**Kick-off: above-knee prosthetic leg, right side**

The provincial health fund is tendering for artificial legs for adults who have lost a leg above the knee. We want to supply 200 a year. This is an economy product: among legs that pass the tests, the cheapest wins.

We are a small orthopaedic workshop with machine tools. We have no foundry, and few bench hours to spend on handwork for each leg.

**Wearer.** Up to 100 kg: 1000 N standing, 1200 N under the ball of the foot at push-off. For the pattern leg the knee centre is 527 mm above the floor, level with the sound knee; the hip is 400 mm above that; the socket's highest rim is at 900 mm. We get a scan of each stump. The foot goes into a shoe 260 mm long and 95 mm wide inside.

**Walking and sitting**
- The knee must hold full weight when it is bent by up to 10°, yet swing freely once unloaded, with the shin coming forward by itself.
- It bends to at least 115°, and the shin stays tucked under a chair.
- Aim for 2.5 kg complete; 3.3 kg is the limit.
- The wearer puts it on and takes it off alone, without straps. What touches skin is safe and washable.

**Clinics.** The fund's clinics stock one modular system, and we must fit it: 30 mm shin tubes; four-sided pyramids 16 mm wide and 12 mm high on domes of 27 mm radius; sockets bolted with four M6 on a 36 mm square; feet held by one M10 bolt. Fitters need at least 5° of tilt each way at socket and foot, and must be able to turn both.

**Service.** Wearers come in once a year, after about a million steps. Wear must be taken up with hand tools, without stripping the knee.

**Environment.** Hot and humid, with sweat and rain, but no swimming.

**Standard.** ISO 10328, at the level for a 100 kg wearer.

## Design

## What the leg must carry

I set the knee axis 8 mm behind the line of socket and tube, so that weight keeps a straight knee straight.

- **Bent knee.** With the hip 400 mm above the axis and the floor 527 mm below, the knee moves ahead of the line of weight by 400 × 527 / 927 × sin(angle), less the 8 mm. At 10° that is 31 mm, or 31 N m under 1000 N. I size for 15°: 51 mm, 51 N m.
- **Push-off.** The 1200 N acts 98 mm ahead of the tube: 118 N m in the tube, and 127 N m at the knee axis.

## Choices that set the layout

| Question | Chosen | Rejected, and why |
|---|---|---|
| Holding a bent knee | Single axis with a brake worked by weight | Plain hinge set further back: to hold at 10° it must sit 39 mm behind the line, and the wearer then fights 39 N m to bend it. Four-bar knee: four axles to bore and to wear |
| Shin tube | Aluminium 7075-T6, 30 × 3 × 350 mm, 0.25 kg | Steel, even with a 2 mm wall: 0.48 kg |
| Ankle | Solid, with a soft heel | Hinge with bumpers: a bumper 25 mm from the hinge takes 118 / 0.025 = 4.7 kN at every step |
| Socket | Printed from the scan | Laminated by hand over plaster: bench hours we lack |

## Weight works the brake

A slit steel block with a slit bronze bush surrounds a fixed 16 mm axle. The upper body, which carries the socket, rocks on a 10 mm pin in the block's lower jaw. Upright, weight passes 14.5 mm behind that pin. It presses a bronze shoe down on the upper jaw and pulls the lower jaw up, so the bush grips the axle.

The shoe's force passes only 7.1 mm from the pin. At 15° the weight's lever about the pin is about 74 mm, so the shoe sees 1000 × 74 / 7.1 = 10 kN. I estimate that 51 N m then holds from a friction of 0.11. Dry bronze on hard steel should give 0.15, so this bush must never be oiled. Yet rain, or a drop of oil on a squeak, can take it below 0.11, and the knee folds: the shoe's force must pass closer to the pin, as close as the friction measured on a wet and oiled bush demands, and shoe, pin and block must be stouter: they then carry more, and their give must not use up the upper body's room to rock before the bush grips. The model below still lacks this, and no leg may go to a wearer before it is done.

A spring behind the axis lifts the body when weight comes off. As set, it gives 97 N on a 42 mm lever: 97 × 42 / 14.5 = 280 N, so about 29 kg works the brake. A nut shifts this between roughly 20 and 40 kg.

The shoe's clearance is 0.05 mm, a rock of 0.4°. As the bush wears, a screw at the front slides a 7° wedge over the shoe: 0.06 mm a turn, eight turns in all. A second screw, pulling through disc springs, sets the drag in swing.

A key across each end of the axle passes the torque to the fork. At 51 N m each key puts 25.5 N m / 8.8 mm = 2.9 kN on its cheek. The axle is induction-hardened into its slots, which have 2 mm root radii, because the stress peaks there.

## Push-off must bypass the brake

Push-off tips the upper body forward, off the shoe. A tooth between its ears then rests on the block's horn, 14 mm from the pin: 1200 × 84 / 14 = 7.2 kN at most.

A polyurethane bumper cushions the end of swing. After 5° more, the ears' steel toes land on two posts in the fork, about 24 mm ahead of the axis: 127 / 0.024 = 5.3 kN. The fork's cheeks are 6 mm thick and stand 33 mm apart.

## Shin forward in walking, tucked in sitting

Two springs push from a cradle in the fork on a pin behind the axis. With the knee straight they give 2 × 18.6 N × 18.4 mm = 0.68 N m. Pin, axis and cradle pivot line up at 72° of flexion; beyond that the same springs fold the shin.

## Tube, alignment and foot

The tube's wall is 3 mm and its section modulus 1565 mm³, so push-off bends it at 118,000 / 1565 = 75 MPa, against a yield of about 500. The clamp's edge is the worry: fretting there cuts the fatigue strength, and a 2 mm wall, at 118,000 / 1155 = 102 MPa, would leave too thin a margin.

Three pyramid joints tilt 7° each way. The foot turns in the tube clamp, and the socket turns on an M33 × 1.5 thread that a pinch screw locks.

In the foot, a beech keel carries the load to its nose. Three nylon plies bend round a 75 mm radius there: 0.75 / 75 = 1% strain each. One 4.5 mm ply would reach 3%. A foam wedge softens heel strike.

## Materials and processes for 200 a year

| Pieces | Material | Process, and what it asks |
|---|---|---|
| Socket; knee cap | PA12 | Powder printed; socket smoothed and lacquered for skin |
| Fork, upper body, socket plate | Stainless 420, yield 600 MPa | Milled from solid, as we cannot cast; radii that cutters reach |
| Brake block | Stainless 420 | Milled, slit, hardened to 850 MPa, bores ground |
| Receivers, tube clamp, foot adapter, axle | Stainless 420 | Turned, then milled |
| Play wedge | Stainless 420 | Laser-cut, slope milled |
| Bushes, shoe, assist nuts; cradle | Phosphor bronze | Turned; cradle milled |
| Keys; play screw | Stainless 420, hardened to 850 MPa | Milled; turned and nickel-plated |
| Stud, assist rods, cradle pins | Stainless 303 | Turned |
| Thrust washers; spring guides | Acetal | Cut from sheet; turned |
| Release and assist springs | Stainless spring steel 301 | Coiled; the wire is an eighth softer than plain spring steel, so 7.5 and 13.5 working coils do what 8.5 and 15.5 would in that |
| Bumper | TPU | Sawn from strip |
| Tube; collar | 7075-T6 | Sawn; milled and anodised |
| Anchor plate | 6061-T6 | Laser-cut, tapped |
| Keel; toe strips | Beech; PA6 | Milled |
| Foot shell, heel wedge, end pad | Foam | Moulded; each mould parts at the widest line or the base |
| Sole plug | Rubber | Cut from sheet |

## Bought parts, and air instead of wires

We buy screws, dowels, disc springs, the brake pin and a push-button suction valve. The knee's pins and screws are stainless, and we have the friction screw nickel-plated with the play screw. There are no cables or hoses. The valve lets air out as the thigh goes in, and its button lets air back to take the leg off. Its core unscrews for a pull sock and for washing.

## Assembly and service

1. Screw the plies and glue the heel wedge to the keel, foam the shell round them, bolt on the adapter.
2. Clamp the tube, with its bonded receiver, to the foot.
3. Build block, upper body, rods and springs as one unit. Glue the bumper into the fork, lower the unit in, push in axle and cradle pins, fit keys, lock screws and cap.
4. Fit anchor plate, adapter, pad and valve to the socket.
5. Join the three at their pyramids and align.

At the yearly visit the fitter bends the knee and turns the play screw from the front with a screwdriver.

## Check against the brief

| Target | Verdict |
|---|---|
| Knee at 527 mm, rim at 900 mm | Met: 527 + 22 + 14 + 15 + 322 = 900 |
| Shoe 260 × 95 mm | Met: foot 236 × 85 mm |
| Hold 1000 N at 10° | Not yet met in the wet: rests on the bush's dry friction; to be tested dry, wet and oiled once the shoe's force passes closer to the pin |
| Free swing, shin comes forward | To be tested |
| Bend 115° | Met: 130°, where the socket meets the tube receiver; full tilt at both knee pyramids costs at most 14° |
| Shin tucked | To be tested: beyond 72° the springs fold the knee, but they must also hold the weight of shin and shoe, whose moment is still to be set against theirs |
| 2.5 kg aim, 3.3 kg limit | Aim missed; limit to be checked on the scales: estimated at 2.9 kg, up to 3.1 with dense foot foam, plus what the stouter brake adds. Question to the buyer: will that do, or is a lighter titanium knee worth its price? |
| Clinics' interfaces | Met: 30 mm tube, 16 × 12 mm pyramids on 27 mm domes, four M6 on 36 mm, one M10. Open: a stock foot must also have room for our adapter's 20 mm spigot and 4 mm dowel; we must ask the fund, and change the adapter if it has not |
| Tilt 5°, turning | Met: 7°; near full tilt, one longer and one shorter set screw |
| On and off alone, no straps; skin | To be tested with wearers; the makers of lacquer and pad foam must show that both are skin-safe and washable |
| Yearly service | To be tested: I estimate two million strides before the bush is renewed, to be worked out again for the stouter brake. Renewal strips the knee. Question to the buyer: is that allowed? |
| Sweat and rain | To be tested: the knee has no seals, and plain steel would rust in it, so its pins, keys, coil springs, screws and nuts are stainless. The play and friction screws are nickel-plated so that they do not seize. Stainless wire also tires sooner, so the test must cover the springs' life. In the foot, the model still lacks a sealer on the beech keel and rust protection for bolt, dowel and the plies' screws |
| 1200 N push-off, ISO 10328 | To be tested, at level P5; its static loads are far above 1200 N, so the sums for pin, horn, posts, keys and tube must first be redone with them |
| Low price | Not costed: parts, outside work and bench hours must be added up before we bid |

These weak spots stay open. The milled knee weighs about 0.76 kg, more than a cast one need; the buyer's answer on weight decides. After a hard stumble the keys may bed in and leave backlash: that torque must be worked out, and the keys and their seats must grow until they bear it. Keys and axle are still inspected after a stumble. The gravest: fretting at the clamp may still tire the tube, and a broken tube means a fall. The 3 mm wall is there for this, at 0.08 kg more than a 2 mm one, and the test must settle whether it is enough or must grow.

design.py (build123d, millimetres) builds the pieces and their assembly, and ends with product, the parts list, where each made piece names the folder of its shop programs. Its other words: bodies: what moves as one, the first standing still; joins: how the copies of a body hold; joints: a tree, each at 0 in the pose drawn; holds_by: the pair that keeps a setting, or hand, or load; lifted: off the floor for this move; stops: copies that meet at the end of a range; loops: pins that close a linkage; springs: their two ends; order: each copy with the way it comes from, and how far; show: about six seconds of the product at work; stands: false if it is held, hung or bolted down; mounted: what a wall, door or bench holds; comes_out: pulls right out; tube: a soft hose that may be pinched shut; carries: the load of its use; yearly: how many are made in a year; spec: the ratings, loads, sizes and flows of such a product; drives: what moves each axis. Part 1 of 3:

FILE: design.py
"""Above-knee prosthetic leg, right side: printed socket, friction-brake knee with extension assist, tube and SACH foot."""
import functools
import math
from bisect import bisect
from itertools import accumulate

from build123d import *

# x points forward, y to the wearer's left, z up; the tube stands on the origin.


def sin(degrees):
    return math.sin(math.radians(degrees))


def cos(degrees):
    return math.cos(math.radians(degrees))


def tan(degrees):
    return math.tan(math.radians(degrees))


# ---------------------------------------------------------------- heights above the floor
FOOT_TOP, FOOT_TOP_SLOPE = 76.5, 1.5
ANKLE_RIM = 82
KNEE_X, KNEE_Z = -8, 527  # the knee axis lies behind the load line, so that weight keeps the knee straight

# ---------------------------------------------------------------- modular pyramid and receiver, from the receiver's rim
DOME_R, DOME_CENTRE = 27, -21
DOME_BASE, PYRAMID_ROOT = -3.5, 3.5
PYRAMID_W, PYRAMID_H, PYRAMID_D = 16, 12, 19  # the standard four-sided pyramid
PYRAMID_LAND, UNDERCUT, ROOT_R = 0.6, 14, 3.1  # the root's radius leaves a neck of 12 mm
PYRAMID_TOP = PYRAMID_ROOT + PYRAMID_H
ROOT_W = PYRAMID_W - 2 * (PYRAMID_H - PYRAMID_LAND) * tan(UNDERCUT)
TILT = 7
RIM_D, HEAD_D, HEAD_CONE, HEAD_H, NECK_H, HEAD_BLEND = 36, 40, 11.5, 14, 18, 4
CAVITY_D, CAVITY_Z = 27, 13.3  # room for the pyramid's head
SEAT_D, SEAT_RELIEF = 28, 33  # inside this diameter a cone falls away from the dome, so that the seat bears near its rim
SEAT_Z = DOME_CENTRE + math.sqrt(DOME_R**2 - (SEAT_D / 2) ** 2)
WINDOW_W, WINDOW_R, WINDOW_TOP = 24.6, 8, 13.5  # flared window: its walls end the tilt and give each screw six turns of thread
SET_D, SET_PITCH, SET_L, SET_Z = 8, 1.25, 14, 10.4  # M8 set screws, square to the pyramid's faces; near full tilt the fitter takes a longer and a shorter one
SET_TIP = (ROOT_W / 2 + (SET_Z - PYRAMID_ROOT) * tan(UNDERCUT), 0, SET_Z)
SET_WAYS = (0, 90, 180, 270)
SET_MOUTH, SET_MOUTH_D = HEAD_D / 2 - SET_TIP[0], 10  # the countersink: how far from the tip, and how wide there
EDGE, LEAD_IN = 0.5, 0.3  # chamfers on shaft ends and in bores

# ---------------------------------------------------------------- tube, its receiver, clamp and collar
TUBE_D, TUBE_WALL, TUBE_BORE = 30, 3, 30.05  # standard 30 mm pylon, drawn to h9; the wall is thick for the fretting at the clamp's edge
RECEIVER_D, RECEIVER_L = 34, 47
CLAMP_D, CLAMP_SHOULDER, CLAMP_L, CLAMP_SLIT_W, CLAMP_SLIT_Z = 33, 33.5, 48.5, 2.5, 24
COLLAR_D, COLLAR_H, COLLAR_BORE, COLLAR_LIP_D, COLLAR_EDGE = 38, 16.5, 32, 30.5, 1.5
COLLAR_LUG_X, COLLAR_HEAD_EAR, COLLAR_TAPPED_EAR, COLLAR_LUG_R, COLLAR_BLEND, COLLAR_SLIT = -24.5, -8.5, 8.5, 2, 8, 2
COLLAR_SCREW_X, COLLAR_SEAT_Y, COLLAR_SPOT_D = -20, -7.5, 9  # the screw pulls close to the band, through two stout ears
SLIP = 0.04  # play of a slip fit, taken off the shaft
PRESS, PIN_PRESS, LIGHT_PRESS = 0.03, 0.02, 0.015  # interference of a pressed bush, of a dowel, and of the brake pin in its reamed ears

# ---------------------------------------------------------------- socket adapter
PLATE_W, PLATE_T, PLATE_EDGE, PLATE_SLIT = 53, 5, 1.2, 1.5
BOLT_SQUARE, CSK_D = 36, 13.44  # standard four-hole socket face: M6 on a 36 mm square
BOLTS = [(x * BOLT_SQUARE / 2, y * BOLT_SQUARE / 2) for x in (1, -1) for y in (1, -1)]
BOLT_SLOT = 0.3  # the two rear holes are so much longer outward, so that the slit shuts past their screws
HUB_D, HUB_H, SCALLOP_D, HUB_BLEND = 39, 10, 14, 4.2
TURN_D, TURN_PITCH, TURN_L, RELIEF_D, RELIEF_W = 33, 1.5, 14.7, 31, 3.15  # M33x1.5
PINCH_X, PINCH_Z, PINCH_LUG_W, PINCH_SEAT_Y, PINCH_SPOT_D = -22.6, 4.5, 14, -6, 8

# ---------------------------------------------------------------- knee, from its axis
LINE_X = -KNEE_X  # the line of tube and socket
UPPER_RIM, LOWER_RIM = 22, -59
# fork
FORK_W, GAP_W = 45, 33  # cheeks of 6 mm carry the push-off round the lock screws' holes
CHEEK_R, CHEEK_FRONT, CHEEK_BEND, CHEEK_WAIST = 14.5, 28, -17.5, (-4, -26)
NAPE_Z, HEEL_X, HEEL_Z, WAIST_R, NAPE_R, HEEL_R_IN = -41, -7.5, -50.5, 12, 8, 6.5
BASE_Z, BASE_BACK, BASE_CORNER, LEDGE_Z, BASE_DRAFT = LOWER_RIM - DOME_BASE, -13, -3.5, -42.5, 6
FACET_X, FACET_END, BASE_FRONT = 19.5, (28, 17.8), 31.5
BEVEL, BEVEL_DEPTH, BEVEL_FRONT, BEVEL_TOP, BEVEL_BACK, BEVEL_LOW = 30, 4.2, 6, 2.2, 1, 1.5
WELL_Z, WELL_X, WELL_R, WINDOW_CORNER = -52.5, 28.1, 4.1, 1.6  # room for the cradle
CAP_SCREW_Z, CAP_SEAT_X = -27, 33.2
# extension stop: the block's chin squeezes the bumper by a quarter, then the upper body's toes land flat on the bridge's two posts
CHIN_Z, STOP_GIVE, POST_Z = -15, 5, -18.3
BUMPER_L, BUMPER_W, BUMPER_T, BUMPER_SUNK, BUMPER_PLAY = 17, 7, 9, 1.2, 0.2
BRIDGE_X, BRIDGE_FRONT, BRIDGE_LOW, NOTCH_W = 22.3, 31.3, -30.3, 21
BUMPER_X, BUMPER_Z = (BRIDGE_X + BRIDGE_FRONT) / 2, CHIN_Z - BUMPER_T
NOTCH_Z = BUMPER_Z + BUMPER_SUNK
# axle and keys
AXLE_D, AXLE_PLAY, AXLE_TAP, AXLE_SLOT_R = 16, 0.03, 12.5, 2  # the slots' round roots lie below the keys' ribs
KEY_LEAN, KEY_W, KEY_T, KEY_UP, KEY_DOWN, KEY_R = 33, 12.5, 1.5, 7, 12.5, (2, 3)
RIB_W, RIB_H, RIB_UP, RIB_DOWN, RIB_R = 7, 3.5, 6.5, 12, 1.6
# brake: the shoe's force passes 7 mm from the pin, so that 1000 N on a knee bent 15 degrees (51 N m) holds from a friction of 0.11; the dry bush has 0.15
BLOCK_W, BLOCK_R, TONGUE_W = 30.8, 12.4, 17.4
BUSH_D, BUSH_L, BUSH_SLIT_W, WASHER_BORE, WASHER_T = 18, 32, 1.5, 18.3, 1
BUSH_DOWEL_D, BUSH_DOWEL_L, BUSH_DOWEL_Y, BUSH_DOWEL_ANGLE = 3, 6, -12, 45  # beside the upper jaw, where the band is not bent
SLIT, SLIT_ANGLE, SLIT_W = (8.9, -1.6), 33, 1.2  # where it leaves the bore, its rise and its width
BRAKE_PIN, BRAKE_PIN_D, BRAKE_PIN_L, PIN_BUSH_D, PIN_BUSH_L = (22.5, -6.5), 10, 28, 12, 9
SHOE, SHOE_D, SHOE_GAP, SHOE_PLAY = (17.6, 12.2), 5, 0.05, 1.3
CROWN, JAW_TOP, JAW_FRONT, VALLEY_R, BELLY, BELLY_Z = (3, 13.7), 12.5, 20.8, 2.6, (5, 17), -17
CHIN_X, NOSE_X, HORN_X = 30.6, 33.2, 31.8
REST, REST_ANGLE = (28, 8), 45  # at push-off the upper body's tooth rests on the block's horn, 14 mm from the pin
ROCK = 0.4  # to the shoe; the clamp's give adds 1 degree under load, and there is room for 5
# play: the screw over the cap slides a wedge between deck and shoe; a turn takes up 0.06 mm, and its 8 turns 0.06 mm of the bush's wear
PLAY_X, PLAY_L, PLAY_W, PLAY_T, PLAY_ANGLE, PLAY_TRAVEL = 24, 9.5, 17.6, 3, 7, 4  # the wedge's thick end, as set when new
PLAY_Z, PLAY_D, PLAY_PITCH, PLAY_END, PLAY_SEAT_D, PLAY_SLOT = 15, 5, 0.5, 31, 6, (1, 1.2)
PLAY_NECK_D, PLAY_NECK_L, PLAY_BUTTON_D, PLAY_BUTTON_L, PLAY_SLACK = 2.5, 1.85, 4.2, 1.4, 0.2
# swing friction: the screw draws the clamp shut through two nested pairs of disc springs, with 250 N when new and 900 N on a worn bush
FRICTION_X, FRICTION_L, FRICTION_TAP = 12.8, 25, 7.5
DISC_OD, DISC_ID, DISC_T, DISC_FREE, DISC_H = 8, 3.2, 0.5, 0.7, 0.65
# release: its nut sets the weight that works the brake from 20 to 40 kg, and meets the stud's shoulder before the spring can bind
RELEASE_X, FIN_W, FIN_TOP, FIN_BACK, FIN_CORNER, FIN_LOW = -19.5, 6.8, -8.5, -22.4, -14.5, -17.4
FIN_ROOT, FIN_BLEND = -14.3, 4.1  # the fin grows out of the band along a tangent, which leaves no notch where the band bends
RELEASE_OD, RELEASE_WIRE, RELEASE_COILS, RELEASE_FREE = 7.2, 1.4, 7.5, 24.7
RELEASE_NUT_T, RELEASE_WASHER_T, RELEASE_RANGE, RELEASE_SET = 1.5, 0.5, 3, 1.5
STUD_D, STUD_IN, STUD_TOP, STUD_RUN_OUT, STUD_SLOT, PIP_H = 4, 5.5, -0.5, 0.9, (1, 1.2), 2.5  # between stud and pip five coils are free to lean as the brake rocks
STUD_SHOULDER = FIN_TOP + RELEASE_NUT_T + RELEASE_WASHER_T + RELEASE_RANGE
RELEASE_FOOT = STUD_SHOULDER - RELEASE_RANGE + RELEASE_SET
# upper body
DECK_LOW, DECK_TOP, TAIL_X, TAIL_R, UPPER_W = 15.5, UPPER_RIM + DOME_BASE, -14, 4, 29.2
DECK_R, DECK_BLEND = 21, 4.1
BRIM_RAMP = ((21, 17.2), (5, 16.3), (-10, 24))  # the underside of the deck's overhang: it passes cheeks and cap at full flexion, with the brake on
EAR_R, EAR_GAP, EAR_BLEND, TOE_X, WALL_FRONT, WALL_BEND, WALL_TOP = 9.3, 2 * PIN_BUSH_L + 0.2, 8, 29.6, 32.2, 5, (29.5, 14.5)
TOOTH_X, TOOTH_Z, TOOTH_R = 24.5, 5.7, 3.1
RELEASE_L = DECK_LOW - RELEASE_FOOT
# extension assist
PIVOT, PIVOT_D, PIVOT_L, PIVOT_HEAD_D, PIVOT_HEAD_H = (15, -32.5), 6, 7.6, 8, 1.8
LOCK_ANGLE, LOCK_L, LOCK_Y = 6, 20, 19.4
LOCK_GROOVE_D, LOCK_GROOVE_W = 5.6, 2.65  # takes the lock screw's tip
CRANK_R, CRANK_ANGLE, LINK_PIN_D, LINK_PIN_L, LINK_BUSH_D = 18.8, 47, 4, 22, 6
LINK = (-CRANK_R * sin(CRANK_ANGLE), -CRANK_R * cos(CRANK_ANGLE))
STRUT_L = math.dist(LINK, PIVOT)
STRUT_ANGLE = math.degrees(math.atan2(PIVOT[0] - LINK[0], LINK[1] - PIVOT[1]))
STRUT_Y, EYE_R, EYE_W, ROD_D, ROD_L, ROD_SHOULDER = 9.2, 3.6, 4, 3, 35.5, 3.2
LINK_BUSH_L = 2 * STRUT_Y - EYE_W - 0.2
ASSIST_OD, ASSIST_WIRE, ASSIST_COILS, ASSIST_FREE = 10.8, 1.1, 13.5, 60  # soft and long: in a stride the stress swings by only 185 MPa about its mean
SEAT_THREAD, SEAT_PITCH, SEAT_RUN_OUT, SEAT_THREAD_END = 5, 0.5, 0.9, 8.4  # the thread ends before the spring can bind
ASSIST_NUT_RIM, ASSIST_NUT_T, ASSIST_SET = 1.5, 3.2, 1
GUIDE_D, GUIDE_BORE, GUIDE_L, GUIDE_FLANGE, GUIDE_SPIGOT = 8.2, 3.1, 18.7, 0.6, 5
CRADLE_R, CRADLE_W, CRADLE_GAP, CRADLE_SEAT, CRADLE_T, CRADLE_EDGE, CRADLE_TAPER, CRADLE_FLOOR_W = 4.6, 32.8, 29.6, 13.5, 2, 1.2, 3.6, 26
ASSIST_TOP = ROD_SHOULDER + ASSIST_SET + ASSIST_NUT_RIM
ASSIST_L = STRUT_L - ASSIST_TOP + CRADLE_SEAT - GUIDE_FLANGE
# cap: height, front, half width, corner radius
CAP_ROWS = [
    (LEDGE_Z + 0.2, 33, 18.8, 2.8), (-31, 34.9, 18.9, 3.6), (-19, 36.9, 19, 5.2), (-8, 37.9, 19.1, 6.3),
    (2, 37.7, 19.1, 6.8), (9, 36.6, 19.1, 7.1), (13, 35.2, 19, 7.3), (14.5, 34, 18.8, 7.3),
]
CAP_FRONT_R, CAP_WALL, CAP_BACK, CAP_GAP, CAP_TIP = 46, 1.6, 3, 0.3, 4
# height, width, front wall: wide for the cradle, narrow for stout wings
CAP_INSIDE = [(LEDGE_Z, GAP_W + 0.4, 1.2), (BRIDGE_LOW, GAP_W + 0.4, CAP_WALL), (CHIN_Z, UPPER_W + 1.4, CAP_WALL), (9, UPPER_W + 1.4, CAP_WALL), (DECK_LOW, UPPER_W + 1.4, 1.1)]
CAP_BOSS_D, CAP_RIB_T, CAP_RIB_Z = 8.4, 2.4, POST_Z - 2.5  # a boss bears on the fork's bridge and a rib on each post
KNEE_FLEXION = 130  # the knee alone folds to 150; with the socket on, its bottom meets the tube receiver first

# ---------------------------------------------------------------- socket, from its bottom; u points to the front inner side
SOCKET_TURN = 40
# height, u from, u to, v from, v to
SOCKET_ROWS = [
    (0, -49, 49, -49, 49), (42, -52, 49, -51, 51), (82, -56, 50, -54, 54), (122, -62, 54, -58, 58), (162, -68, 61, -63, 63),
    (202, -73, 70, -68, 67), (232, -80, 76, -71, 70), (262, -91, 80, -75, 74), (292, -96, 82, -79, 77), (330, -97, 84, -82, 80),
]
# the trim line: degrees from u, height, flare of the brim
SOCKET_RIM = [
    (0, 257, 17), (15, 254, 15), (30, 252, 12), (45, 251, 10), (60, 252, 10), (75, 256, 11), (90, 261, 11), (105, 267, 9),
    (120, 275, 7), (135, 286, 5), (150, 299, 3), (165, 309, 2), (180, 315, 2), (195, 319, 2), (210, 322, 2), (225, 321, 2),
    (240, 313, 2), (255, 299, 3), (270, 287, 3), (285, 280, 3), (300, 277, 3), (315, 275, 4), (330, 272, 8), (345, 264, 13),
]
FLARE_H, BRIM_H, BRIM_T, BRIM_CREASE, BOTTOM_R = 42, 12, 10, 0.8, 2
SEAM_WAY, RIDGE_H, RIDGE_SPREAD, RIDGE_TOP = 270, 2, 30, 80  # a ridge runs up from the bottom, and fades
SOCKET_WALL = [(18, 8.5), (45, 8), (80, 5.5), (130, 5), (330, 5)]  # height, wall
CUP_D, CUP_TOP, CUP_BLEND = 81.6, 33, 90  # the inside ends round, for the pad and the valve
FLOOR_T, ANCHOR_D, ANCHOR_T, ANCHOR_BORE, PAD_T, PAD_H, PAD_RIM = 8, 66, 10, 24, 6, 15, 3
PORT_D, PORT_Z, PORT_WAY = 20, 45, SOCKET_TURN - 13
VALVE_D, VALVE_PITCH, VALVE_L, VALVE_FLANGE_D, VALVE_FLANGE_T, VALVE_BLEND = 18, 1, 5.9, 23, 1.2, 35  # M18x1 socket valve
VALVE_BORE, VALVE_NOSE, LUG_SPAN, LUG_T, LUG_H = 16.6, 2.9, (4.8, 6.8), 4, 2.4
RING_R, RING_WIRE, RING_BEND = 8.6, 1.4, 1.5  # folded it lies in the port; raised it stands 8 mm clear of the socket
RING_Z = VALVE_L + RING_WIRE / 2
BUTTON_D, BUTTON_T, BUTTON_TRAVEL, POPPET_D, STEM_D = 9, 1.8, 1.2, 7, 3
SEAL_BORE, SEAL_CORD, SEAL_GROOVE = 14, 1.5, (14.2, 1.9)

# ---------------------------------------------------------------- foot
# x, y from, y to, sole, top, fullness above, fullness below, y of the crest
FOOT_ROWS = [
    (-55, -32, 32, 8, 116, 2.2, 3, 0),
    (-24, -32, 32, 7, 116, 2.4, 3, 0),
    (0, -32, 32, 8, 113, 2.6, 3, 0),
    (22, -34, 33, 8, 103, 2.6, 3, 2),
    (42, -36, 34, 5, 86, 2.4, 3, 5),
    (60, -39, 36, 2, 69, 2.4, 3.1, 8),
    (80, -42, 38, 1, 54, 2.4, 3.3, 11),
    (105, -45, 40, 0, 41, 2.5, 3.4, 14),
    (125, -45, 39, 2, 34, 2.8, 3.5, 16),
    (142, -41, 35, 6, 30, 3, 3.4, 15),
    (154, -33, 29, 10, 27, 2.8, 2.8, 10),
    (164, -22, 20, 14, 23, 2.4, 2.4, 2),
]
FOOT_WIDEST = [(-55, 24), (-24, 24), (20, 22), (70, 15), (105, 13), (130, 14), (155, 17), (183, 19)]  # x, height: the mould's parting
HEEL_R, TOP_EDGE_R = 31, 1.5
TOES = [
    [(122, 10, 30, 7, 28, 2.4, 2.6, 20), (142, 5, 33, 8, 31, 2.6, 2.8, 19), (156, 4, 32, 12, 31, 2.6, 2.8, 18), (169, 5, 31, 13, 31, 2.6, 2.8, 18), (181, 5, 29, 14, 30, 2.6, 2.6, 17)],
    [(126, -9, 7, 7, 26, 2.4, 2.6, -1), (144, -13, 8, 8, 27, 2.6, 2.8, -2), (159, -13, 6, 9, 27, 2.6, 2.8, -4), (171, -12, 3, 10, 26, 2.6, 2.8, -4), (181, -12, 3, 11, 24, 2.5, 2.6, -4)],
    [(124, -22, -8, 6, 23, 2.4, 2.6, -15), (141, -25, -7, 7, 25, 2.6, 2.8, -16), (156, -25, -8, 8, 25, 2.6, 2.8, -16), (168, -24, -8, 9, 24, 2.6, 2.8, -16), (178, -23, -8, 10, 22, 2.5, 2.6, -15)],
    [(119, -33, -20, 5, 19, 2.4, 2.6, -27), (135, -36, -19, 6, 22, 2.6, 2.8, -27), (149, -36, -20, 7, 23, 2.6, 2.8, -28), (160, -35, -20, 8, 22, 2.6, 2.8, -27), (170, -35, -21, 9, 21, 2.5, 2.6, -27)],
    [(112, -40, -31, 7, 17, 2.4, 2.6, -35), (125, -43, -30, 6, 19, 2.5, 2.8, -36), (136, -44, -30, 6, 20, 2.5, 2.8, -37), (147, -44, -30, 7, 21, 2.5, 2.8, -37), (157, -43, -29, 8, 20, 2.5, 2.6, -36)],
]
TOE_R = (12, 8, 8, 8, 8)
# nails: x, y, height of the bed, length, width
NAILS = [(171, 17.5, 29.4, 12, 12), (174, -4.5, 24.6, 8, 8), (171, -15.5, 22.6, 7, 7), (163, -27, 20.9, 7, 7), (150, -36.5, 20, 6, 6)]
NAIL_SLOPE = 8
FLANGE_L, FLANGE_W, FLANGE_T, FLANGE_EDGE, KEEL_TOP = 64, 46, 5, 0.8, 72
FLANGE_LOW = KEEL_TOP - ANKLE_RIM
FLANGE_TOP = FLANGE_LOW + FLANGE_T
SPIGOT_D, SPIGOT_L, FOOT_BOLT_TAP = 20, 12, 16.5  # standard M10 foot bolt
FOOT_DOWEL_X, FOOT_DOWEL_D, FOOT_DOWEL_L, FOOT_DOWEL_IN = -16, 4, 14, 6
BOLT_SEAT, BOLT_WELL_D, PLUG_D, PLUG_T, PLUG_Z = 36, 32, 33, 8, 8.5
KEEL_W, KEEL_SOLE, KEEL_NOSE, KEEL_BACK, KEEL_STEP, KEEL_SLOPE = 44, 16, 108, -34, (-17, 22), 30  # the washer bears on a flat step under the keel's full section
ROCKER_X, ROCKER_R, ROCKER_RISE, NOSE_TOP, NOSE_R = 92.5, 75, 22, 29, 5  # the nose's long curve lets a ply bend by 1% at most
KEEL_SIDE = [(KEEL_BACK, KEEL_TOP, 2), (KEEL_BACK, BOLT_SEAT + (KEEL_STEP[0] - KEEL_BACK) * tan(KEEL_SLOPE)), (KEEL_STEP[0], BOLT_SEAT), (KEEL_STEP[1], BOLT_SEAT, 20),
             (KEEL_STEP[1] + (BOLT_SEAT - KEEL_SOLE) / tan(KEEL_SLOPE), KEEL_SOLE, 20), (ROCKER_X, KEEL_SOLE, ROCKER_R),
             (KEEL_NOSE, KEEL_SOLE + (KEEL_NOSE - ROCKER_X) * tan(ROCKER_RISE), 2.5), (KEEL_NOSE, NOSE_TOP, NOSE_R), (70, 42, 60), (34, KEEL_TOP)]
FOOT_WASHER_D, FOOT_WASHER_T = 30, 2.5  # ISO 7093: wide enough not to crush the beech
STRIP_FROM, STRIP_TO, STRIP_W, STRIP_T, STRIP_R, PLIES = 62, 148, 52, 1.5, 18, 3
STRIP_LOW, STRIP_SCREWS = KEEL_SOLE - PLIES * STRIP_T, [(72, -9), (72, 9)]
PILOT_D, PILOT_L = 3, 13  # for the strip's screws
WEDGE_FROM, WEDGE_TO, WEDGE_W, WEDGE_Z, WEDGE_WIDEST, WEDGE_DRAFT = -50.5, 10, 55, 13, 21, (2, 45)  # fills the heel to within the shell's skin


def eased(rows, at):
    """The row at that first number, on curves that pass through the given rows and never overshoot them."""
    rates = [[(v - u) / (b[0] - a[0]) for u, v in zip(a, b)] for a, b in zip(rows, rows[1:])]
    slopes = [rates[0], *([2 * p * q / (p + q) if p * q > 0 else 0 for p, q in zip(a, b)] for a, b in zip(rates, rates[1:])), rates[-1]]
    k = min(max(bisect([r[0] for r in rows], at) - 1, 0), len(rows) - 2)
    h = rows[k + 1][0] - rows[k][0]
    t = (at - rows[k][0]) / h
    return [(1 + 2 * t) * (1 - t) ** 2 * a + t * (1 - t) ** 2 * h * p + t * t * (3 - 2 * t) * b + t * t * (t - 1) * h * q for a, b, p, q in zip(rows[k], rows[k + 1], slopes[k], slopes[k + 1])]


def foot_section(x, y0, y1, z0, z1, full_top, full_sole, crest):
    """The outline across the foot at x, widest at the mould's parting."""
    y, half, mid, edges = (y0 + y1) / 2, (y1 - y0) / 2, eased(FOOT_WIDEST, x)[1], []
    for high, power, shift in ((z1 - mid, full_top, crest - y), (z0 - mid, full_sole, 0)):
        lean = min(tan(2) * abs(high), 0.3 * half)
        turns = [k * 180 / 400 for k in range(401)]
        rise = [abs(sin(t)) ** (2 / power) if 0 < t < 180 else 0 for t in turns]
        fine = [Vector(x, y + shift * r**3 + (half - lean * r) * math.copysign(abs(cos(t)) ** (2 / power), cos(t)), mid + high * r) for t, r in zip(turns, rise)]
        run = [0, *accumulate((b - a).length for a, b in zip(fine, fine[1:]))]
        spots = [(bisect(run, s := run[-1] * k / 12) - 1, s) for k in range(1, 12)]
        points = [fine[0], *(fine[i] + (fine[i + 1] - fine[i]) * ((s - run[i]) / (run[i + 1] - run[i])) for i, s in spots), fine[-1]]
        ways = [Vector(0, -lean, way * high).normalized() * (run[-1] / 12) for way in (1, -1)]
        edges.append(Edge.make_spline(points, ways, parameters=list(range(13)), scale=False))
    return Wire(edges)


def foot_loft(rows, back, front, step):
    """A smooth solid through rows, closed round over the lengths back and front."""
    first, last = rows[0][0], rows[-1][0]
    ends = (4, 12, 24, 40, 56, 73)
    count = round((last - front - first - back) / step)
    stations = [(first + back * (1 - cos(a)), sin(a)) for a in ends if back]
    stations += [(first + back + (last - front - first - back) * k / count, 1) for k in range(count + 1)]
    stations += [(last - front * (1 - cos(a)), sin(a)) for a in ends[::-1] if front]
    sections = []
    for x, f in stations:
        _, y0, y1, z0, z1, full_top, full_sole, crest = eased(rows, x)
        y, mid = (y0 + y1) / 2, eased(FOOT_WIDEST, x)[1]
        sections.append(foot_section(x, y + (y0 - y) * f, y + (y1 - y) * f, mid + (z0 - mid) * f**0.7, mid + (z1 - mid) * f, full_top, full_sole, y + (crest - y) * f))
    return Solid.make_loft(sections)


@functools.cache
def foot_form():
    """The outside of the foot, with its toes."""
    with BuildPart() as form:
        add(foot_loft(FOOT_ROWS, HEEL_R, 0, 9))
        split(bisect_by=Plane.XY.offset(FOOT_TOP).rotated((0, -FOOT_TOP_SLOPE, 0)), keep=Keep.BOTTOM)
        fillet(form.faces().filter_by(GeomType.PLANE).sort_by(SortBy.AREA)[-1].edges(), TOP_EDGE_R)
        for rows, tip in zip(TOES, TOE_R):
            add(foot_loft(rows, 0, tip, 7))
        for x, y, z, length, width in NAILS:
            with BuildSketch(Plane(Pos(x, y, z) * Rot(0, NAIL_SLOPE, 0))):
                RectangleRounded(length, width, 0.4 * width)
            extrude(amount=4, mode=Mode.SUBTRACT)
    return form.part


def socket_section(way):
    """Points up the outer wall, over the rolled brim and down the inner wall, so many degrees from u."""
    rim, flare = eased([(w + turn, *rest) for turn in (-360, 0, 360) for w, *rest in SOCKET_RIM], way % 360)[1:]
    top, floor, steps = rim - BRIM_H, FLOOR_T + ANCHOR_T, 24

    def near(z):
        return min(max(1 - (top - z) / FLARE_H, 0), 1)

    def wall(z):
        return eased(SOCKET_WALL, z)[1] + (BRIM_T - SOCKET_WALL[-1][1]) * sin(90 * near(z)) ** 2

    def place(z, inward):
        _, u0, u1, v0, v1 = eased(SOCKET_ROWS, z)
        out = flare * sin(90 * near(z) ** 1.8) - inward
        return Vector((u0 + u1) / 2 + ((u1 - u0) / 2 + out) * cos(way), (v0 + v1) / 2 + ((v1 - v0) / 2 + out) * sin(way), z)

    def ridge(z):
        return RIDGE_H * max(1 - abs((way - SEAM_WAY + 180) % 360 - 180) / RIDGE_SPREAD, 0) ** 2 * cos(90 * min(z / RIDGE_TOP, 1)) ** 2

    def inside(z):
        share = sin(90 * min(max((z - CUP_TOP) / CUP_BLEND, 0), 1)) ** 2
        return place(z, wall(z)) * share + Vector(CUP_D / 2 * cos(way), CUP_D / 2 * sin(way), z) * (1 - share)

    heights = [top * k / steps for k in range(steps - 1)] + [top * (1 - k / steps / 2) for k in (3, 2, 1)]
    outer = [place(z, BRIM_CREASE * (z == heights[-1]) - ridge(z)) for z in heights]
    brim = [place(top + BRIM_H * sin(a), BRIM_T * (1 - cos(a)) / 2) for a in range(0, 181, 18)]
    inner = [inside(floor + (top - floor) * z / top) for z in sorted([*heights, *(top * k / steps for k in (0.25, 0.5, 1.5))], reverse=True)]
    return [p.rotate(Axis.Z, SOCKET_TURN) for p in outer + brim + inner]


@functools.cache
def socket_shell():
    """One smooth skin round the socket, closed by its bottom and its floor."""
    skin = Face.make_surface_from_array_of_points([socket_section(SEAM_WAY + 5 * k) for k in range(73)], tol=0.05, min_deg=3)
    ends = [Face(Wire(edge)) for edge in skin.edges() if edge.is_closed]
    return Solid(Shell([skin, *ends])).fix()


# ---------------------------------------------------------------- sketches and features that several pieces share
UP = (Align.CENTER, Align.CENTER, Align.MIN)
DOWN = (Align.CENTER, Align.CENTER, Align.MAX)


def outline(points):
    """A face through points; a third number rounds that corner."""
    with BuildSketch() as sketch:
        with BuildLine():
            Polyline([p[:2] for p in points], close=True)
        make_face()
        for x, y, radius in (p for p in points if len(p) == 3):
            fillet(sketch.vertices().sort_by_distance((x, y))[0], radius)
    return sketch.sketch


def tangent(point, radius, side, centre=(0, 0)):
    """Where a line from point touches a circle; side 1 lies anticlockwise from the point."""
    dx, dy = point[0] - centre[0], point[1] - centre[1]
    way = math.atan2(dy, dx) + side * math.acos(radius / math.hypot(dx, dy))
    return centre[0] + radius * math.cos(way), centre[1] + radius * math.sin(way)


def side_plane(y):
    """The plane at y in which x and z are drawn."""
    return Plane.XZ.offset(-y)


def dome_r(z):
    return math.sqrt(DOME_R**2 - (z - DOME_CENTRE) ** 2)


def turned(profile):
    """A solid of revolution about z through (radius, z) points."""
    with BuildPart() as part:
        revolve(Plane.XZ * outline(profile), Axis.Z)
    return part.part


def across(x, y, z, side=-1):
    """A place whose z points out to that side of the leg."""
    return Pos(x, y, z) * Rot(-90 * side, 0, 0)


def cross_bore(at, d, width):
    """The room of a reamed bore from side to side, with a lead-in at each face."""
    r, y = d / 2, width / 2
    return across(at[0], 0, at[1]) * turned([(0, -y), (r + LEAD_IN, -y), (r, LEAD_IN - y), (r, y - LEAD_IN), (r + LEAD_IN, y), (0, y)])


def bush_profile(bore, outside, length, edge=LEAD_IN):
    r, R = bore / 2, outside / 2
    return [(r + edge, 0), (R - edge, 0), (R, edge), (R, length - edge), (R - edge, length), (r + edge, length), (r, length - edge), (r, edge)]


def pyramid_on_dome(base):
    """The pyramid on its dome, which begins at the height base."""
    with BuildPart() as part:
        with BuildSketch(Plane.XZ):
            with BuildLine():
                RadiusArc((dome_r(base), base), (dome_r(PYRAMID_ROOT), PYRAMID_ROOT), -DOME_R)
                Polyline((dome_r(PYRAMID_ROOT), PYRAMID_ROOT), (0, PYRAMID_ROOT), (0, base), (dome_r(base), base))
            make_face()
        revolve(axis=Axis.Z)
        add(pyramid())
    return part.part


def pyramid_flank():
    """The pyramid from the side, with its roots."""
    foot = PYRAMID_D / 2 + 1
    half = [(foot, PYRAMID_ROOT - 1), (foot, PYRAMID_ROOT), (ROOT_W / 2, PYRAMID_ROOT, ROOT_R), (PYRAMID_W / 2, PYRAMID_TOP - PYRAMID_LAND), (PYRAMID_W / 2, PYRAMID_TOP)]
    return outline(half + [(-x, *rest) for x, *rest in half[::-1]])


def pyramid():
    flank = pyramid_flank()
    with BuildPart() as part:
        extrude(Plane.XZ * flank, PYRAMID_W, both=True)
        extrude(Plane.YZ * flank, PYRAMID_W, both=True, mode=Mode.INTERSECT)
        Cylinder(PYRAMID_D / 2, PYRAMID_TOP, align=UP, mode=Mode.INTERSECT)
    return part.part


SET_PLACES = [Rot(0, 0, way) * Pos(SET_TIP) * Rot(0, 90 + UNDERCUT, 0) for way in SET_WAYS]  # z points outward from the tip
RIM = [(RIM_D / 2 - 0.3, 0), (RIM_D / 2, 0.3), (HEAD_D / 2, HEAD_CONE)]


def receiver(profile):
    """A turned receiver with its seat for the dome, its window and four set screw holes."""
    with BuildPart() as part:
        add(turned([(0, CAVITY_Z), (0, 0), *profile, (CAVITY_D / 2, CAVITY_Z)]))
        with BuildSketch(Plane.XY.offset(WINDOW_TOP)):
            RectangleRounded(WINDOW_W, WINDOW_W, WINDOW_R)
        extrude(amount=-WINDOW_TOP, taper=UNDERCUT, mode=Mode.SUBTRACT)
        with Locations((0, 0, DOME_CENTRE)):
            Sphere(DOME_R, mode=Mode.SUBTRACT)
        with Locations((0, 0, SEAT_Z)):
            Cone(SEAT_D / 2, 0, SEAT_D / 2 * tan(SEAT_RELIEF), align=UP, mode=Mode.SUBTRACT)
        with Locations(SET_PLACES):
            Cylinder(SET_D / 2, HEAD_D / 2, align=UP, mode=Mode.SUBTRACT)
            with Locations((0, 0, SET_MOUTH)):
                Cone(0, SET_MOUTH_D / 2, SET_MOUTH_D / 2, align=DOWN, mode=Mode.SUBTRACT)
    return part.part


def pinch_hole(x, z, size, seat, spot):
    """The room of a screw across a slit: its thread in the far ear, its clearance in the near one, and a seat for its head that opens backward."""
    with BuildPart() as room:
        with Locations(side_plane(0) * Pos(x, z)):
            Cylinder(size / 2, 20, align=DOWN)
            Cylinder(size / 2 + 0.25, 20, align=UP)
        with BuildSketch(side_plane(seat)):
            with Locations((x - 5, z)):
                SlotCenterToCenter(10, spot)
        extrude(amount=20)
    return room.part


def tube_seat(length):
    return [(TUBE_BORE / 2 + 0.3, length), (TUBE_BORE / 2, length - 0.5), (TUBE_BORE / 2, NECK_H), (CAVITY_D / 2, NECK_H)]


# ---------------------------------------------------------------- socket
PORT = Rot(0, 0, PORT_WAY) * Pos(CUP_D / 2 + 0.3, 0, PORT_Z) * Rot(0, 90, 0)  # z points out of the socket from the valve's inner face, which lies flush


def make_socket():
    with BuildPart() as socket:
        add(socket_shell())
        fillet(socket.faces().sort_by(Axis.Z)[0].edges(), BOTTOM_R)
        with BuildSketch(Plane.XY.offset(FLOOR_T)):
            Circle(ANCHOR_D / 2 + 0.3)
            Circle(ANCHOR_BORE / 2 - 0.3, mode=Mode.SUBTRACT)
        extrude(amount=ANCHOR_T + 1, mode=Mode.SUBTRACT)
        with Locations(BOLTS):
            Cylinder(6.6 / 2, FLOOR_T, align=UP, mode=Mode.SUBTRACT)
        flange, dish = VALVE_FLANGE_D / 2 + 0.1, 5
        add(PORT * turned([(0, -dish), (flange + dish / tan(VALVE_BLEND), -dish), (flange, 0), (flange, VALVE_FLANGE_T), (PORT_D / 2, VALVE_FLANGE_T), (PORT_D / 2, PORT_D), (0, PORT_D)]), mode=Mode.SUBTRACT)
    return socket.part


def make_anchor_plate():
    with BuildPart() as anchor:
        with BuildSketch():
            Circle(ANCHOR_D / 2)
            Circle(ANCHOR_BORE / 2, mode=Mode.SUBTRACT)
            with Locations(BOLTS):
                Circle(6 / 2, mode=Mode.SUBTRACT)
        extrude(amount=ANCHOR_T)
    return anchor.part


def make_end_pad():
    """A cup of closed-cell EVA that fills the socket's end; glued down all round, it seals the bolt holes."""
    with BuildPart() as pad:
        with BuildSketch(Plane.XZ) as section:
            Rectangle(CUP_D / 2, PAD_H, align=Align.MIN)
            with Locations((0, PAD_H)):
                Ellipse(CUP_D / 2 - PAD_RIM, PAD_H - PAD_T, mode=Mode.SUBTRACT)
            fillet(section.vertices().sort_by_distance((CUP_D / 2 - PAD_RIM, PAD_H))[0], PAD_RIM - 1)
        revolve(axis=Axis.Z)
    return pad.part


def valve_seat():
    """Bonded into the wall from inside."""
    outer = PORT_D / 2 - 0.1
    return turned([(VALVE_BORE / 2, 0), (VALVE_FLANGE_D / 2, 0), (VALVE_FLANGE_D / 2, VALVE_FLANGE_T), (outer, VALVE_FLANGE_T), (outer, VALVE_L), (VALVE_D / 2, VALVE_L), (VALVE_D / 2, VALVE_NOSE), (VALVE_BORE / 2, VALVE_NOSE)])


def valve_core():
    """Screws out by its ring, for the donning sock and for washing; its check flap and its button's spring stay undrawn"""
    nose, groove, floor = VALVE_BORE / 2 - 0.05, [(VALVE_NOSE + side * SEAL_GROOVE[1]) / 2 for side in (-1, 1)], VALVE_L - BUTTON_T
    outside = [(nose, 0), (nose, groove[0]), (SEAL_GROOVE[0] / 2, groove[0]), (SEAL_GROOVE[0] / 2, groove[1]), (nose, groove[1]), (nose, VALVE_NOSE), (VALVE_D / 2, VALVE_NOSE), (VALVE_D / 2, VALVE_L)]
    passage = [(BUTTON_D / 2 + 0.05, VALVE_L), (BUTTON_D / 2 + 0.05, floor), (STEM_D / 2 + 0.5, floor), (STEM_D / 2 + 0.5, (POPPET_D - STEM_D) / 2 - 0.5), (POPPET_D / 2, 0)]
    with BuildPart() as core:
        add(turned(outside + passage))
        with Locations((0, 0, VALVE_L)):
            with PolarLocations(sum(LUG_SPAN) / 2, 2):
                Box(LUG_SPAN[1] - LUG_SPAN[0], LUG_T, LUG_H, align=UP)
        with Locations((0, 0, RING_Z)):
            Cylinder(RING_WIRE / 2, 2 * LUG_SPAN[1], rotation=(0, 90, 0), mode=Mode.SUBTRACT)
        with Locations((0, 0, floor - 0.8)):
            Box(1.5, BUTTON_D + 3, BUTTON_T + 0.8, align=UP, mode=Mode.SUBTRACT)
    return core.part


def valve_ring():
    """The grip: a half ring whose ends are sprung into the core's lugs, tight enough to stay where it is put."""
    with BuildPart() as ring:
        with BuildLine() as path:
            CenterArc((0, 0), RING_R, 0, 180)
            for side in (-1, 1):
                Line((side * RING_R, 0), (side * LUG_SPAN[0], 0))
            fillet(path.vertices().filter_by(lambda v: abs(v.X) > LUG_SPAN[1]), RING_BEND)
        with BuildSketch(Plane.YZ.offset(LUG_SPAN[0])):
            Circle(RING_WIRE / 2)
        sweep(path=path.wire())
    return ring.part


def valve_button():
    """Pressed, it lifts its poppet and lets air in, so that the leg comes off."""
    top = VALVE_L + BUTTON_TRAVEL
    return turned([(0, 0), (POPPET_D / 2, 0), (STEM_D / 2, (POPPET_D - STEM_D) / 2), (STEM_D / 2, top - BUTTON_T), (BUTTON_D / 2, top - BUTTON_T), (BUTTON_D / 2, top - 0.3), (BUTTON_D / 2 - 0.3, top), (0, top)])


# ---------------------------------------------------------------- socket adapter
def hub_outline():
    with BuildSketch() as hub:
        Circle(HUB_D / 2)
        Rectangle(PLATE_W / 2, PINCH_LUG_W, align=(Align.MAX, Align.CENTER))
        fillet([v for v in hub.vertices() if -HUB_D / 2 < v.X < 0], HUB_BLEND)
        with Locations(BOLTS):
            Circle(SCALLOP_D / 2, mode=Mode.SUBTRACT)
    return hub.sketch


def plate_outline():
    with BuildSketch() as plan:
        RectangleRounded(PLATE_W, PLATE_W, (PLATE_W - BOLT_SQUARE) / 2)
    return plan.sketch


def bolt_slot(x, y, d):
    """A rear hole of the plate, or its countersink, from below."""
    with BuildSketch(Plane.XY.offset(HUB_H)) as slot:
        with Locations((x, y + math.copysign(BOLT_SLOT / 2, y))):
            SlotCenterToCenter(BOLT_SLOT, d, rotation=90)
    return slot.sketch


def make_socket_plate():
    """Four-hole plate, in one all round with its slit, threaded hub; the pinch screw is tightened before the two rear screws. z = 0 is the hub's lower end."""
    with BuildPart() as plate:
        extrude(Plane.XY.offset(HUB_H) * plate_outline(), PLATE_T)
        chamfer(plate.edges().group_by(Axis.Z)[0], PLATE_EDGE)
        extrude(hub_outline(), HUB_H)
        Hole(TURN_D / 2)
        with Locations(Plane.XY.offset(HUB_H).rotated((180, 0, 0))):
            with Locations(BOLTS[:2]):
                CounterSinkHole(6.6 / 2, CSK_D / 2, PLATE_T, 90)
        for bolt in BOLTS[2:]:
            extrude(bolt_slot(*bolt, 6.6), PLATE_T, mode=Mode.SUBTRACT)
            extrude(bolt_slot(*bolt, CSK_D), (CSK_D - 6.6) / 2, taper=45, mode=Mode.SUBTRACT)
        Box(PLATE_W, PLATE_SLIT, HUB_H + PLATE_T, align=(Align.MAX, Align.CENTER, Align.MIN), mode=Mode.SUBTRACT)
        add(pinch_hole(PINCH_X, PINCH_Z, 4, PINCH_SEAT_Y, PINCH_SPOT_D), mode=Mode.SUBTRACT)
    return plate.part


TOP_RECEIVER = [*RIM, (HEAD_D / 2, HEAD_H - EDGE), (HEAD_D / 2 - EDGE, HEAD_H), (RELIEF_D / 2, HEAD_H), (RELIEF_D / 2, HEAD_H + RELIEF_W), (TURN_D / 2, HEAD_H + RELIEF_W), (TURN_D / 2, HEAD_H + TURN_L - 1), (TURN_D / 2 - 1, HEAD_H + TURN_L), (CAVITY_D / 2, HEAD_H + TURN_L)]


def make_socket_receiver():
    return receiver(TOP_RECEIVER)


# ---------------------------------------------------------------- knee
LOWER_PYRAMID = Pos(LINE_X, 0, LOWER_RIM) * Rot(180, 0, 0)
UPPER_PYRAMID = Pos(LINE_X, 0, UPPER_RIM)


def cheek_side(front=0, top=0, back=0, low=-2):
    """A cheek from the side, set in by so much along its front, top, back and lower edges."""
    bend = (CHEEK_FRONT - front, CHEEK_BEND - 0.3 * front)
    waist = (CHEEK_WAIST[0] + back, CHEEK_WAIST[1] + 0.4 * back)
    nape = (waist[0] + (waist[1] - NAPE_Z + 0.2 * back) * tan(LOCK_ANGLE), NAPE_Z - 0.2 * back)
    foot = [(HEEL_X + 0.5 * back, HEEL_Z - back, HEEL_R_IN + back), (BASE_BACK - 1, HEEL_Z - back), (BASE_BACK - 1, BASE_Z + low), (bend[0], BASE_Z + low)]
    radius = CHEEK_R - top
    with BuildSketch() as side:
        add(outline([bend, tangent(bend, radius, 1), tangent(waist, radius, -1), (*waist, WAIST_R + back), (*nape, NAPE_R + back), *foot]))
        Circle(radius)
    return side.sketch


def cheek_face():
    """The flat of a cheek, inside its bevel."""
    return cheek_side(BEVEL_FRONT, BEVEL_TOP, BEVEL_BACK, BEVEL_LOW)


def base_nose(grown=0):
    """The front of the base from below; it widens upward by its draft."""
    (x, y), reach = FACET_END, 1.5
    start = (x + (FACET_X - x) * reach, y + (FORK_W / 2 - y) * reach)
    with BuildSketch() as nose:
        with BuildLine():
            ThreePointArc((x, -y), (BASE_FRONT, 0), (x, y))
            Polyline((x, y), start, (BASE_BACK - 3, start[1]), (BASE_BACK - 3, -start[1]), (start[0], -start[1]), (x, -y))
        make_face()
        if grown:
            offset(amount=grown, kind=Kind.INTERSECTION)
    return nose.sketch


def base_plan():
    with BuildSketch() as plan:
        with BuildLine():
            ThreePointArc((BASE_CORNER, FORK_W / 2), (BASE_BACK, 0), (BASE_CORNER, -FORK_W / 2))
            Polyline((BASE_CORNER, -FORK_W / 2), (BASE_FRONT + 3, -FORK_W / 2), (BASE_FRONT + 3, FORK_W / 2), (BASE_CORNER, FORK_W / 2))
        make_face()
    return plan.sketch


def well_outline():
    """The room between the cheeks under the bridge, seen from behind (y, z)."""
    return outline([(-GAP_W / 2, WELL_Z, WELL_R), (GAP_W / 2, WELL_Z, WELL_R), (GAP_W / 2, BRIDGE_LOW, WINDOW_CORNER), (-GAP_W / 2, BRIDGE_LOW, WINDOW_CORNER)])


def bumper_pocket():
    with BuildSketch() as pocket:
        with Locations((BUMPER_X, 0)):
            RectangleRounded(BUMPER_W + BUMPER_PLAY, BUMPER_L + 2 * WINDOW_CORNER, WINDOW_CORNER)
    return pocket.sketch


def rib_outline(width, down):
    return outline([(-width / 2, RIB_UP, RIB_R), (-width / 2, -down, RIB_R), (width / 2, -down, RIB_R), (width / 2, RIB_UP, RIB_R)])


def key_slot():
    return Rot(0, 0, KEY_LEAN) * rib_outline(RIB_W, RIB_DOWN + 0.2)


LOCK_PLACES = [Pos(PIVOT[0], side * LOCK_Y, PIVOT[1]) * Rot(0, -90 - LOCK_ANGLE, 0) for side in (-1, 1)]  # z points backward from the cradle pin
LOCK_SEAT = (PIVOT[0] - CHEEK_WAIST[0]) * cos(LOCK_ANGLE) + (PIVOT[1] - CHEEK_WAIST[1]) * sin(LOCK_ANGLE)

def fork_base():
    with BuildPart() as base:
        loft([Plane.XY.offset(BASE_Z) * base_nose(), Plane.XY.offset(LEDGE_Z) * base_nose((LEDGE_Z - BASE_Z) * tan(BASE_DRAFT))], ruled=True)
        extrude(Plane.XY.offset(BASE_Z) * base_plan(), LEDGE_Z - BASE_Z, mode=Mode.INTERSECT)
    return base.part


def cheek_bevel():
    """What the bevel takes off the cheek on the -y side."""
    reach = BEVEL_DEPTH / tan(BEVEL)
    with BuildPart() as waste:
        with Locations((0, -FORK_W / 2, BASE_Z)):
            Box(80, BEVEL_DEPTH, 80, align=(Align.CENTER, Align.MIN, Align.MIN))
        loft([side_plane(-FORK_W / 2) * cheek_face(), side_plane(BEVEL_DEPTH - FORK_W / 2) * offset(cheek_face(), reach, kind=Kind.INTERSECTION, mode=Mode.PRIVATE)], ruled=True, mode=Mode.SUBTRACT)
    return waste.part


def make_fork():
    with BuildPart() as fork:
        add(fork_base())
        with BuildSketch(Plane.XZ):
            with Locations((BASE_BACK, HEEL_Z)):
                Rectangle(CHEEK_FRONT - BASE_BACK, LEDGE_Z - HEEL_Z, align=Align.MIN)
            add(cheek_side(), mode=Mode.SUBTRACT)
        extrude(amount=FORK_W / 2, both=True, mode=Mode.SUBTRACT)
        with BuildSketch(Plane.XZ):
            add(cheek_side())
            with Locations((0, LEDGE_Z)):
                Rectangle(80, 80, align=(Align.CENTER, Align.MIN), mode=Mode.INTERSECT)
        extrude(amount=FORK_W / 2, both=True)
        bevel = cheek_bevel()
        add([bevel, bevel.mirror(Plane.XZ)], mode=Mode.SUBTRACT)
        with Locations((CHEEK_FRONT, 0, BRIDGE_LOW)):
            Box(BRIDGE_FRONT - CHEEK_FRONT, NOTCH_W, NOTCH_Z - BRIDGE_LOW, align=(Align.MIN, Align.CENTER, Align.MIN))
        extrude(Plane.YZ.offset(WELL_X) * well_outline(), -60, mode=Mode.SUBTRACT)
        for x, z, width in ((BRIDGE_X, WELL_Z + WELL_R, GAP_W), (CHEEK_FRONT, POST_Z, GAP_W), (CHEEK_FRONT, NOTCH_Z, NOTCH_W)):
            with Locations((x, 0, z)):
                Box(60, width, 80, align=(Align.MAX, Align.CENTER, Align.MIN), mode=Mode.SUBTRACT)
        with Locations(LOWER_PYRAMID):
            add(pyramid_on_dome(DOME_BASE))
        add([cross_bore((0, 0), AXLE_D, FORK_W), cross_bore(PIVOT, PIVOT_D, FORK_W)], mode=Mode.SUBTRACT)
        for y in (RIB_H - FORK_W / 2, FORK_W / 2):
            extrude(side_plane(y) * key_slot(), RIB_H, mode=Mode.SUBTRACT)
        extrude(Plane.XY.offset(BUMPER_Z) * bumper_pocket(), BUMPER_SUNK, mode=Mode.SUBTRACT)
        with Locations(Plane.YZ.offset(BRIDGE_X) * Pos(0, CAP_SCREW_Z)):
            Cylinder(3 / 2, BRIDGE_FRONT - BRIDGE_X, align=UP, mode=Mode.SUBTRACT)
        with Locations(LOCK_PLACES):
            Cylinder(3 / 2, LOCK_SEAT + 1, align=UP, mode=Mode.SUBTRACT)
    return fork.part


AXLE_R = (AXLE_D - AXLE_PLAY) / 2
AXLE = [(0, -FORK_W / 2), (AXLE_R - EDGE, -FORK_W / 2), (AXLE_R, EDGE - FORK_W / 2), (AXLE_R, FORK_W / 2 - EDGE), (AXLE_R - EDGE, FORK_W / 2), (0, FORK_W / 2)]


def make_axle():
    """The brake's drum; the keys lie in the slots across its ends. Its skin is hard from end to end, its core and threads are soft."""
    with BuildPart() as axle:
        add(turned(AXLE))
        with BuildSketch(Plane.XZ):
            with GridLocations(0, FORK_W, 1, 2):
                RectangleRounded(RIB_W, 2 * (RIB_H + AXLE_SLOT_R), AXLE_SLOT_R)
        extrude(amount=AXLE_D, both=True, mode=Mode.SUBTRACT)
        with Locations(Plane.XY, Plane.XY.rotated((180, 0, 0))):
            with Locations((0, 0, FORK_W / 2)):
                Cylinder(4 / 2, AXLE_TAP, align=DOWN, mode=Mode.SUBTRACT)
                add(turned([(0, 0), (0, -AXLE_TAP - 2.6), (3.3 / 2, -AXLE_TAP - 2), (3.3 / 2, 0)]), mode=Mode.SUBTRACT)
    return axle.part


def key_outline():
    top, bottom = KEY_R
    return outline([(-KEY_W / 2, KEY_UP, top), (-KEY_W / 2, -KEY_DOWN, bottom), (KEY_W / 2, -KEY_DOWN, bottom), (KEY_W / 2, KEY_UP, top)])


def make_axle_key():
    with BuildPart() as key:
        extrude(key_outline(), KEY_T)
        extrude(rib_outline(RIB_W - SLIP, RIB_DOWN), 0.1 - RIB_H)
        Hole(4.5 / 2)
    return key.part


def rest_z(x):
    """The height of the plane in which tooth and horn meet."""
    return REST[1] + (x - REST[0]) * tan(REST_ANGLE)


def block_side(fin):
    """The brake block from the side, with or without the fin for the assist and the release spring."""
    belly = [tangent((BELLY[0], BELLY_Z), BLOCK_R, -1), *((x, BELLY_Z, 10) for x in BELLY), (BRAKE_PIN[0], CHIN_Z, 8)]
    lower = [*belly, (CHIN_X, CHIN_Z, 1), (NOSE_X, BRAKE_PIN[1], 10), (NOSE_X, REST[1] - 3, 10), (HORN_X, rest_z(HORN_X), 0.5)]
    upper = [(JAW_FRONT, rest_z(JAW_FRONT), VALLEY_R), (JAW_FRONT, JAW_TOP), (*CROWN, BLOCK_R), tangent(CROWN, BLOCK_R, 1)]
    with BuildSketch() as side:
        add(outline(lower + upper))
        Circle(BLOCK_R)
        if fin:
            root = (FIN_ROOT, FIN_TOP)
            add(outline([tangent(root, BLOCK_R, -1), (*root, FIN_BLEND), (FIN_BACK, FIN_TOP), (FIN_BACK, FIN_CORNER, 2), (LINK[0], FIN_LOW, 8), (BELLY[0] + 4, BELLY_Z)]))
    return side.sketch


BLOCK_BORES = [((0, 0), BUSH_D, BLOCK_W), (BRAKE_PIN, PIN_BUSH_D, TONGUE_W), (LINK, LINK_BUSH_D, FIN_W)]
SLIT_PLACE = Pos(SLIT[0], 0, SLIT[1]) * Rot(0, -SLIT_ANGLE, 0)  # x runs up the slit
BUSH_DOWEL = Pos(0, BUSH_DOWEL_Y, 0) * Rot(0, 90 - BUSH_DOWEL_ANGLE, 0)  # z points out from the knee's axis


def make_brake_block():
    """A slit band: the brake pin pulls its lower jaw up while the upper body presses the shoe in its upper jaw down."""
    with BuildPart() as block:
        extrude(Plane.XZ * block_side(False), TONGUE_W / 2, both=True)
        extrude(Plane.XZ * block_side(True), FIN_W / 2, both=True)
        Cylinder(BLOCK_R, BLOCK_W, rotation=(90, 0, 0))
        add([cross_bore(*bore) for bore in BLOCK_BORES], mode=Mode.SUBTRACT)
        with Locations(across(SHOE[0], 0, SHOE[1])):
            Cylinder(SHOE_D / 2, TONGUE_W, mode=Mode.SUBTRACT)
        with Locations(SLIT_PLACE * Pos(-2, 0, 0)):
            Box(NOSE_X, BLOCK_W, SLIT_W, align=(Align.MIN, Align.CENTER, Align.CENTER), mode=Mode.SUBTRACT)
        slit_z = SLIT[1] + (FRICTION_X - SLIT[0]) * tan(SLIT_ANGLE)
        for x, d, end in ((FRICTION_X, 3.4, slit_z + 1), (FRICTION_X, 3, FRICTION_TAP), (FRICTION_X, 2.5, FRICTION_TAP + 1), (RELEASE_X, 3, FIN_TOP)):
            with Locations((x, 0, FIN_LOW)):
                Cylinder(d / 2, end - FIN_LOW, align=UP, mode=Mode.SUBTRACT)
        with Locations(BUSH_DOWEL):
            Cylinder(BUSH_DOWEL_D / 2, BLOCK_R, align=UP, mode=Mode.SUBTRACT)
    return block.part


def play_t(x):
    """The wedge's thickness at x."""
    return PLAY_T - (PLAY_X - x) * tan(PLAY_ANGLE)


SHOE_FLAT = (DECK_LOW - play_t(SHOE[0]) - SHOE[1]) * cos(PLAY_ANGLE) - SHOE_GAP


def make_brake_shoe():
    """Turns in its groove, so that its flat always lies on the wedge."""
    with BuildPart() as shoe:
        Cylinder((SHOE_D - SLIP) / 2, TONGUE_W, align=UP)
        split(bisect_by=Plane.XZ.offset(-SHOE_FLAT), keep=Keep.TOP)
    return shoe.part


# where the play screw's thread, neck and button begin
PLAY_THREAD = PLAY_X + PLAY_SLACK
PLAY_NECK = PLAY_THREAD - PLAY_NECK_L
PLAY_TIP = PLAY_NECK - PLAY_BUTTON_L
PLAY_AXIS = Pos(0, 0, PLAY_Z) * Rot(0, 90, 0)  # z runs forward
PLAY_SCREW = [(0, PLAY_TIP), (PLAY_BUTTON_D / 2, PLAY_TIP), (PLAY_BUTTON_D / 2, PLAY_NECK), (PLAY_NECK_D / 2, PLAY_NECK), (PLAY_NECK_D / 2, PLAY_THREAD), (PLAY_BUTTON_D / 2, PLAY_THREAD),
              (PLAY_D / 2, PLAY_THREAD + (PLAY_D - PLAY_BUTTON_D) / 2), (PLAY_D / 2, PLAY_END - EDGE), (PLAY_D / 2 - EDGE, PLAY_END), (0, PLAY_END)]
PLAY_TAP, PLAY_DRILL = PLAY_THREAD - PLAY_TRAVEL - 1, PLAY_TIP - PLAY_TRAVEL - 0.5


def play_plan():
    """The wedge from above, with a T-slot for the screw's button."""
    half, neck, button, lip = PLAY_W / 2, PLAY_NECK_D / 2 + PLAY_SLACK, PLAY_BUTTON_D / 2 + EDGE + PLAY_SLACK, PLAY_NECK + PLAY_SLACK
    side = [(PLAY_X - PLAY_L, half, EDGE), (PLAY_X, half, TOOTH_R), (PLAY_X, neck), (lip, neck), (lip, button, EDGE), (PLAY_TIP, button, EDGE)]
    return outline(side + [(x, -y, *rest) for x, y, *rest in side[::-1]])


def make_play_wedge():
    """Its flat, z = 0, slides on the deck's underside, and its slope bears on the shoe."""
    with BuildPart() as wedge:
        extrude(play_plan(), PLAY_T, dir=(0, 0, 1))
        split(bisect_by=Plane(Pos(PLAY_X, 0, PLAY_T) * Rot(0, -PLAY_ANGLE, 0)), keep=Keep.BOTTOM)
    return wedge.part


def make_play_screw():
    """Its button pushes the wedge in and draws it back; it is turned with the knee bent, until the knee no longer nods."""
    with BuildPart() as play:
        add(turned(PLAY_SCREW))
        with Locations((0, 0, PLAY_END)):
            Box(PLAY_D, *PLAY_SLOT, align=DOWN, mode=Mode.SUBTRACT)
    return play.part


STUD = [(0, FIN_TOP - STUD_IN), (3 / 2 - 0.3, FIN_TOP - STUD_IN), (3 / 2, FIN_TOP - STUD_IN + 0.3), (3 / 2, STUD_SHOULDER - STUD_RUN_OUT), (2.3 / 2, STUD_SHOULDER - STUD_RUN_OUT), (2.3 / 2, STUD_SHOULDER),
        (STUD_D / 2, STUD_SHOULDER), (STUD_D / 2, STUD_TOP - EDGE), (STUD_D / 2 - EDGE, STUD_TOP), (0, STUD_TOP)]


def make_release_stud():
    """Its M3 end carries the adjusting nut, its shoulder ends the nut's travel, and its short shank centres the spring's foot."""
    with BuildPart() as stud:
        add(turned(STUD))
        with Locations((0, 0, STUD_TOP)):
            Box(STUD_D, *STUD_SLOT, align=DOWN, mode=Mode.SUBTRACT)
    return stud.part


BRAKE_BUSH = bush_profile(AXLE_D, BUSH_D, BUSH_L, 0.2)
BUSH_HOLE = Pos(0, 0, BUSH_L / 2 - BUSH_DOWEL_Y) * Rot(0, 0, BUSH_DOWEL_ANGLE) * Rot(0, 90, 0)  # z points out through the wall


def make_brake_bush():
    with BuildPart() as bush:
        add(turned(BRAKE_BUSH))
        with Locations((0, SLIT[1], 0)):
            Box(BUSH_D, BUSH_SLIT_W, BUSH_L, align=(Align.MIN, Align.CENTER, Align.MIN), mode=Mode.SUBTRACT)
        with Locations(BUSH_HOLE):
            Cylinder((BUSH_DOWEL_D + 0.1) / 2, BUSH_D, align=UP, mode=Mode.SUBTRACT)
    return bush.part
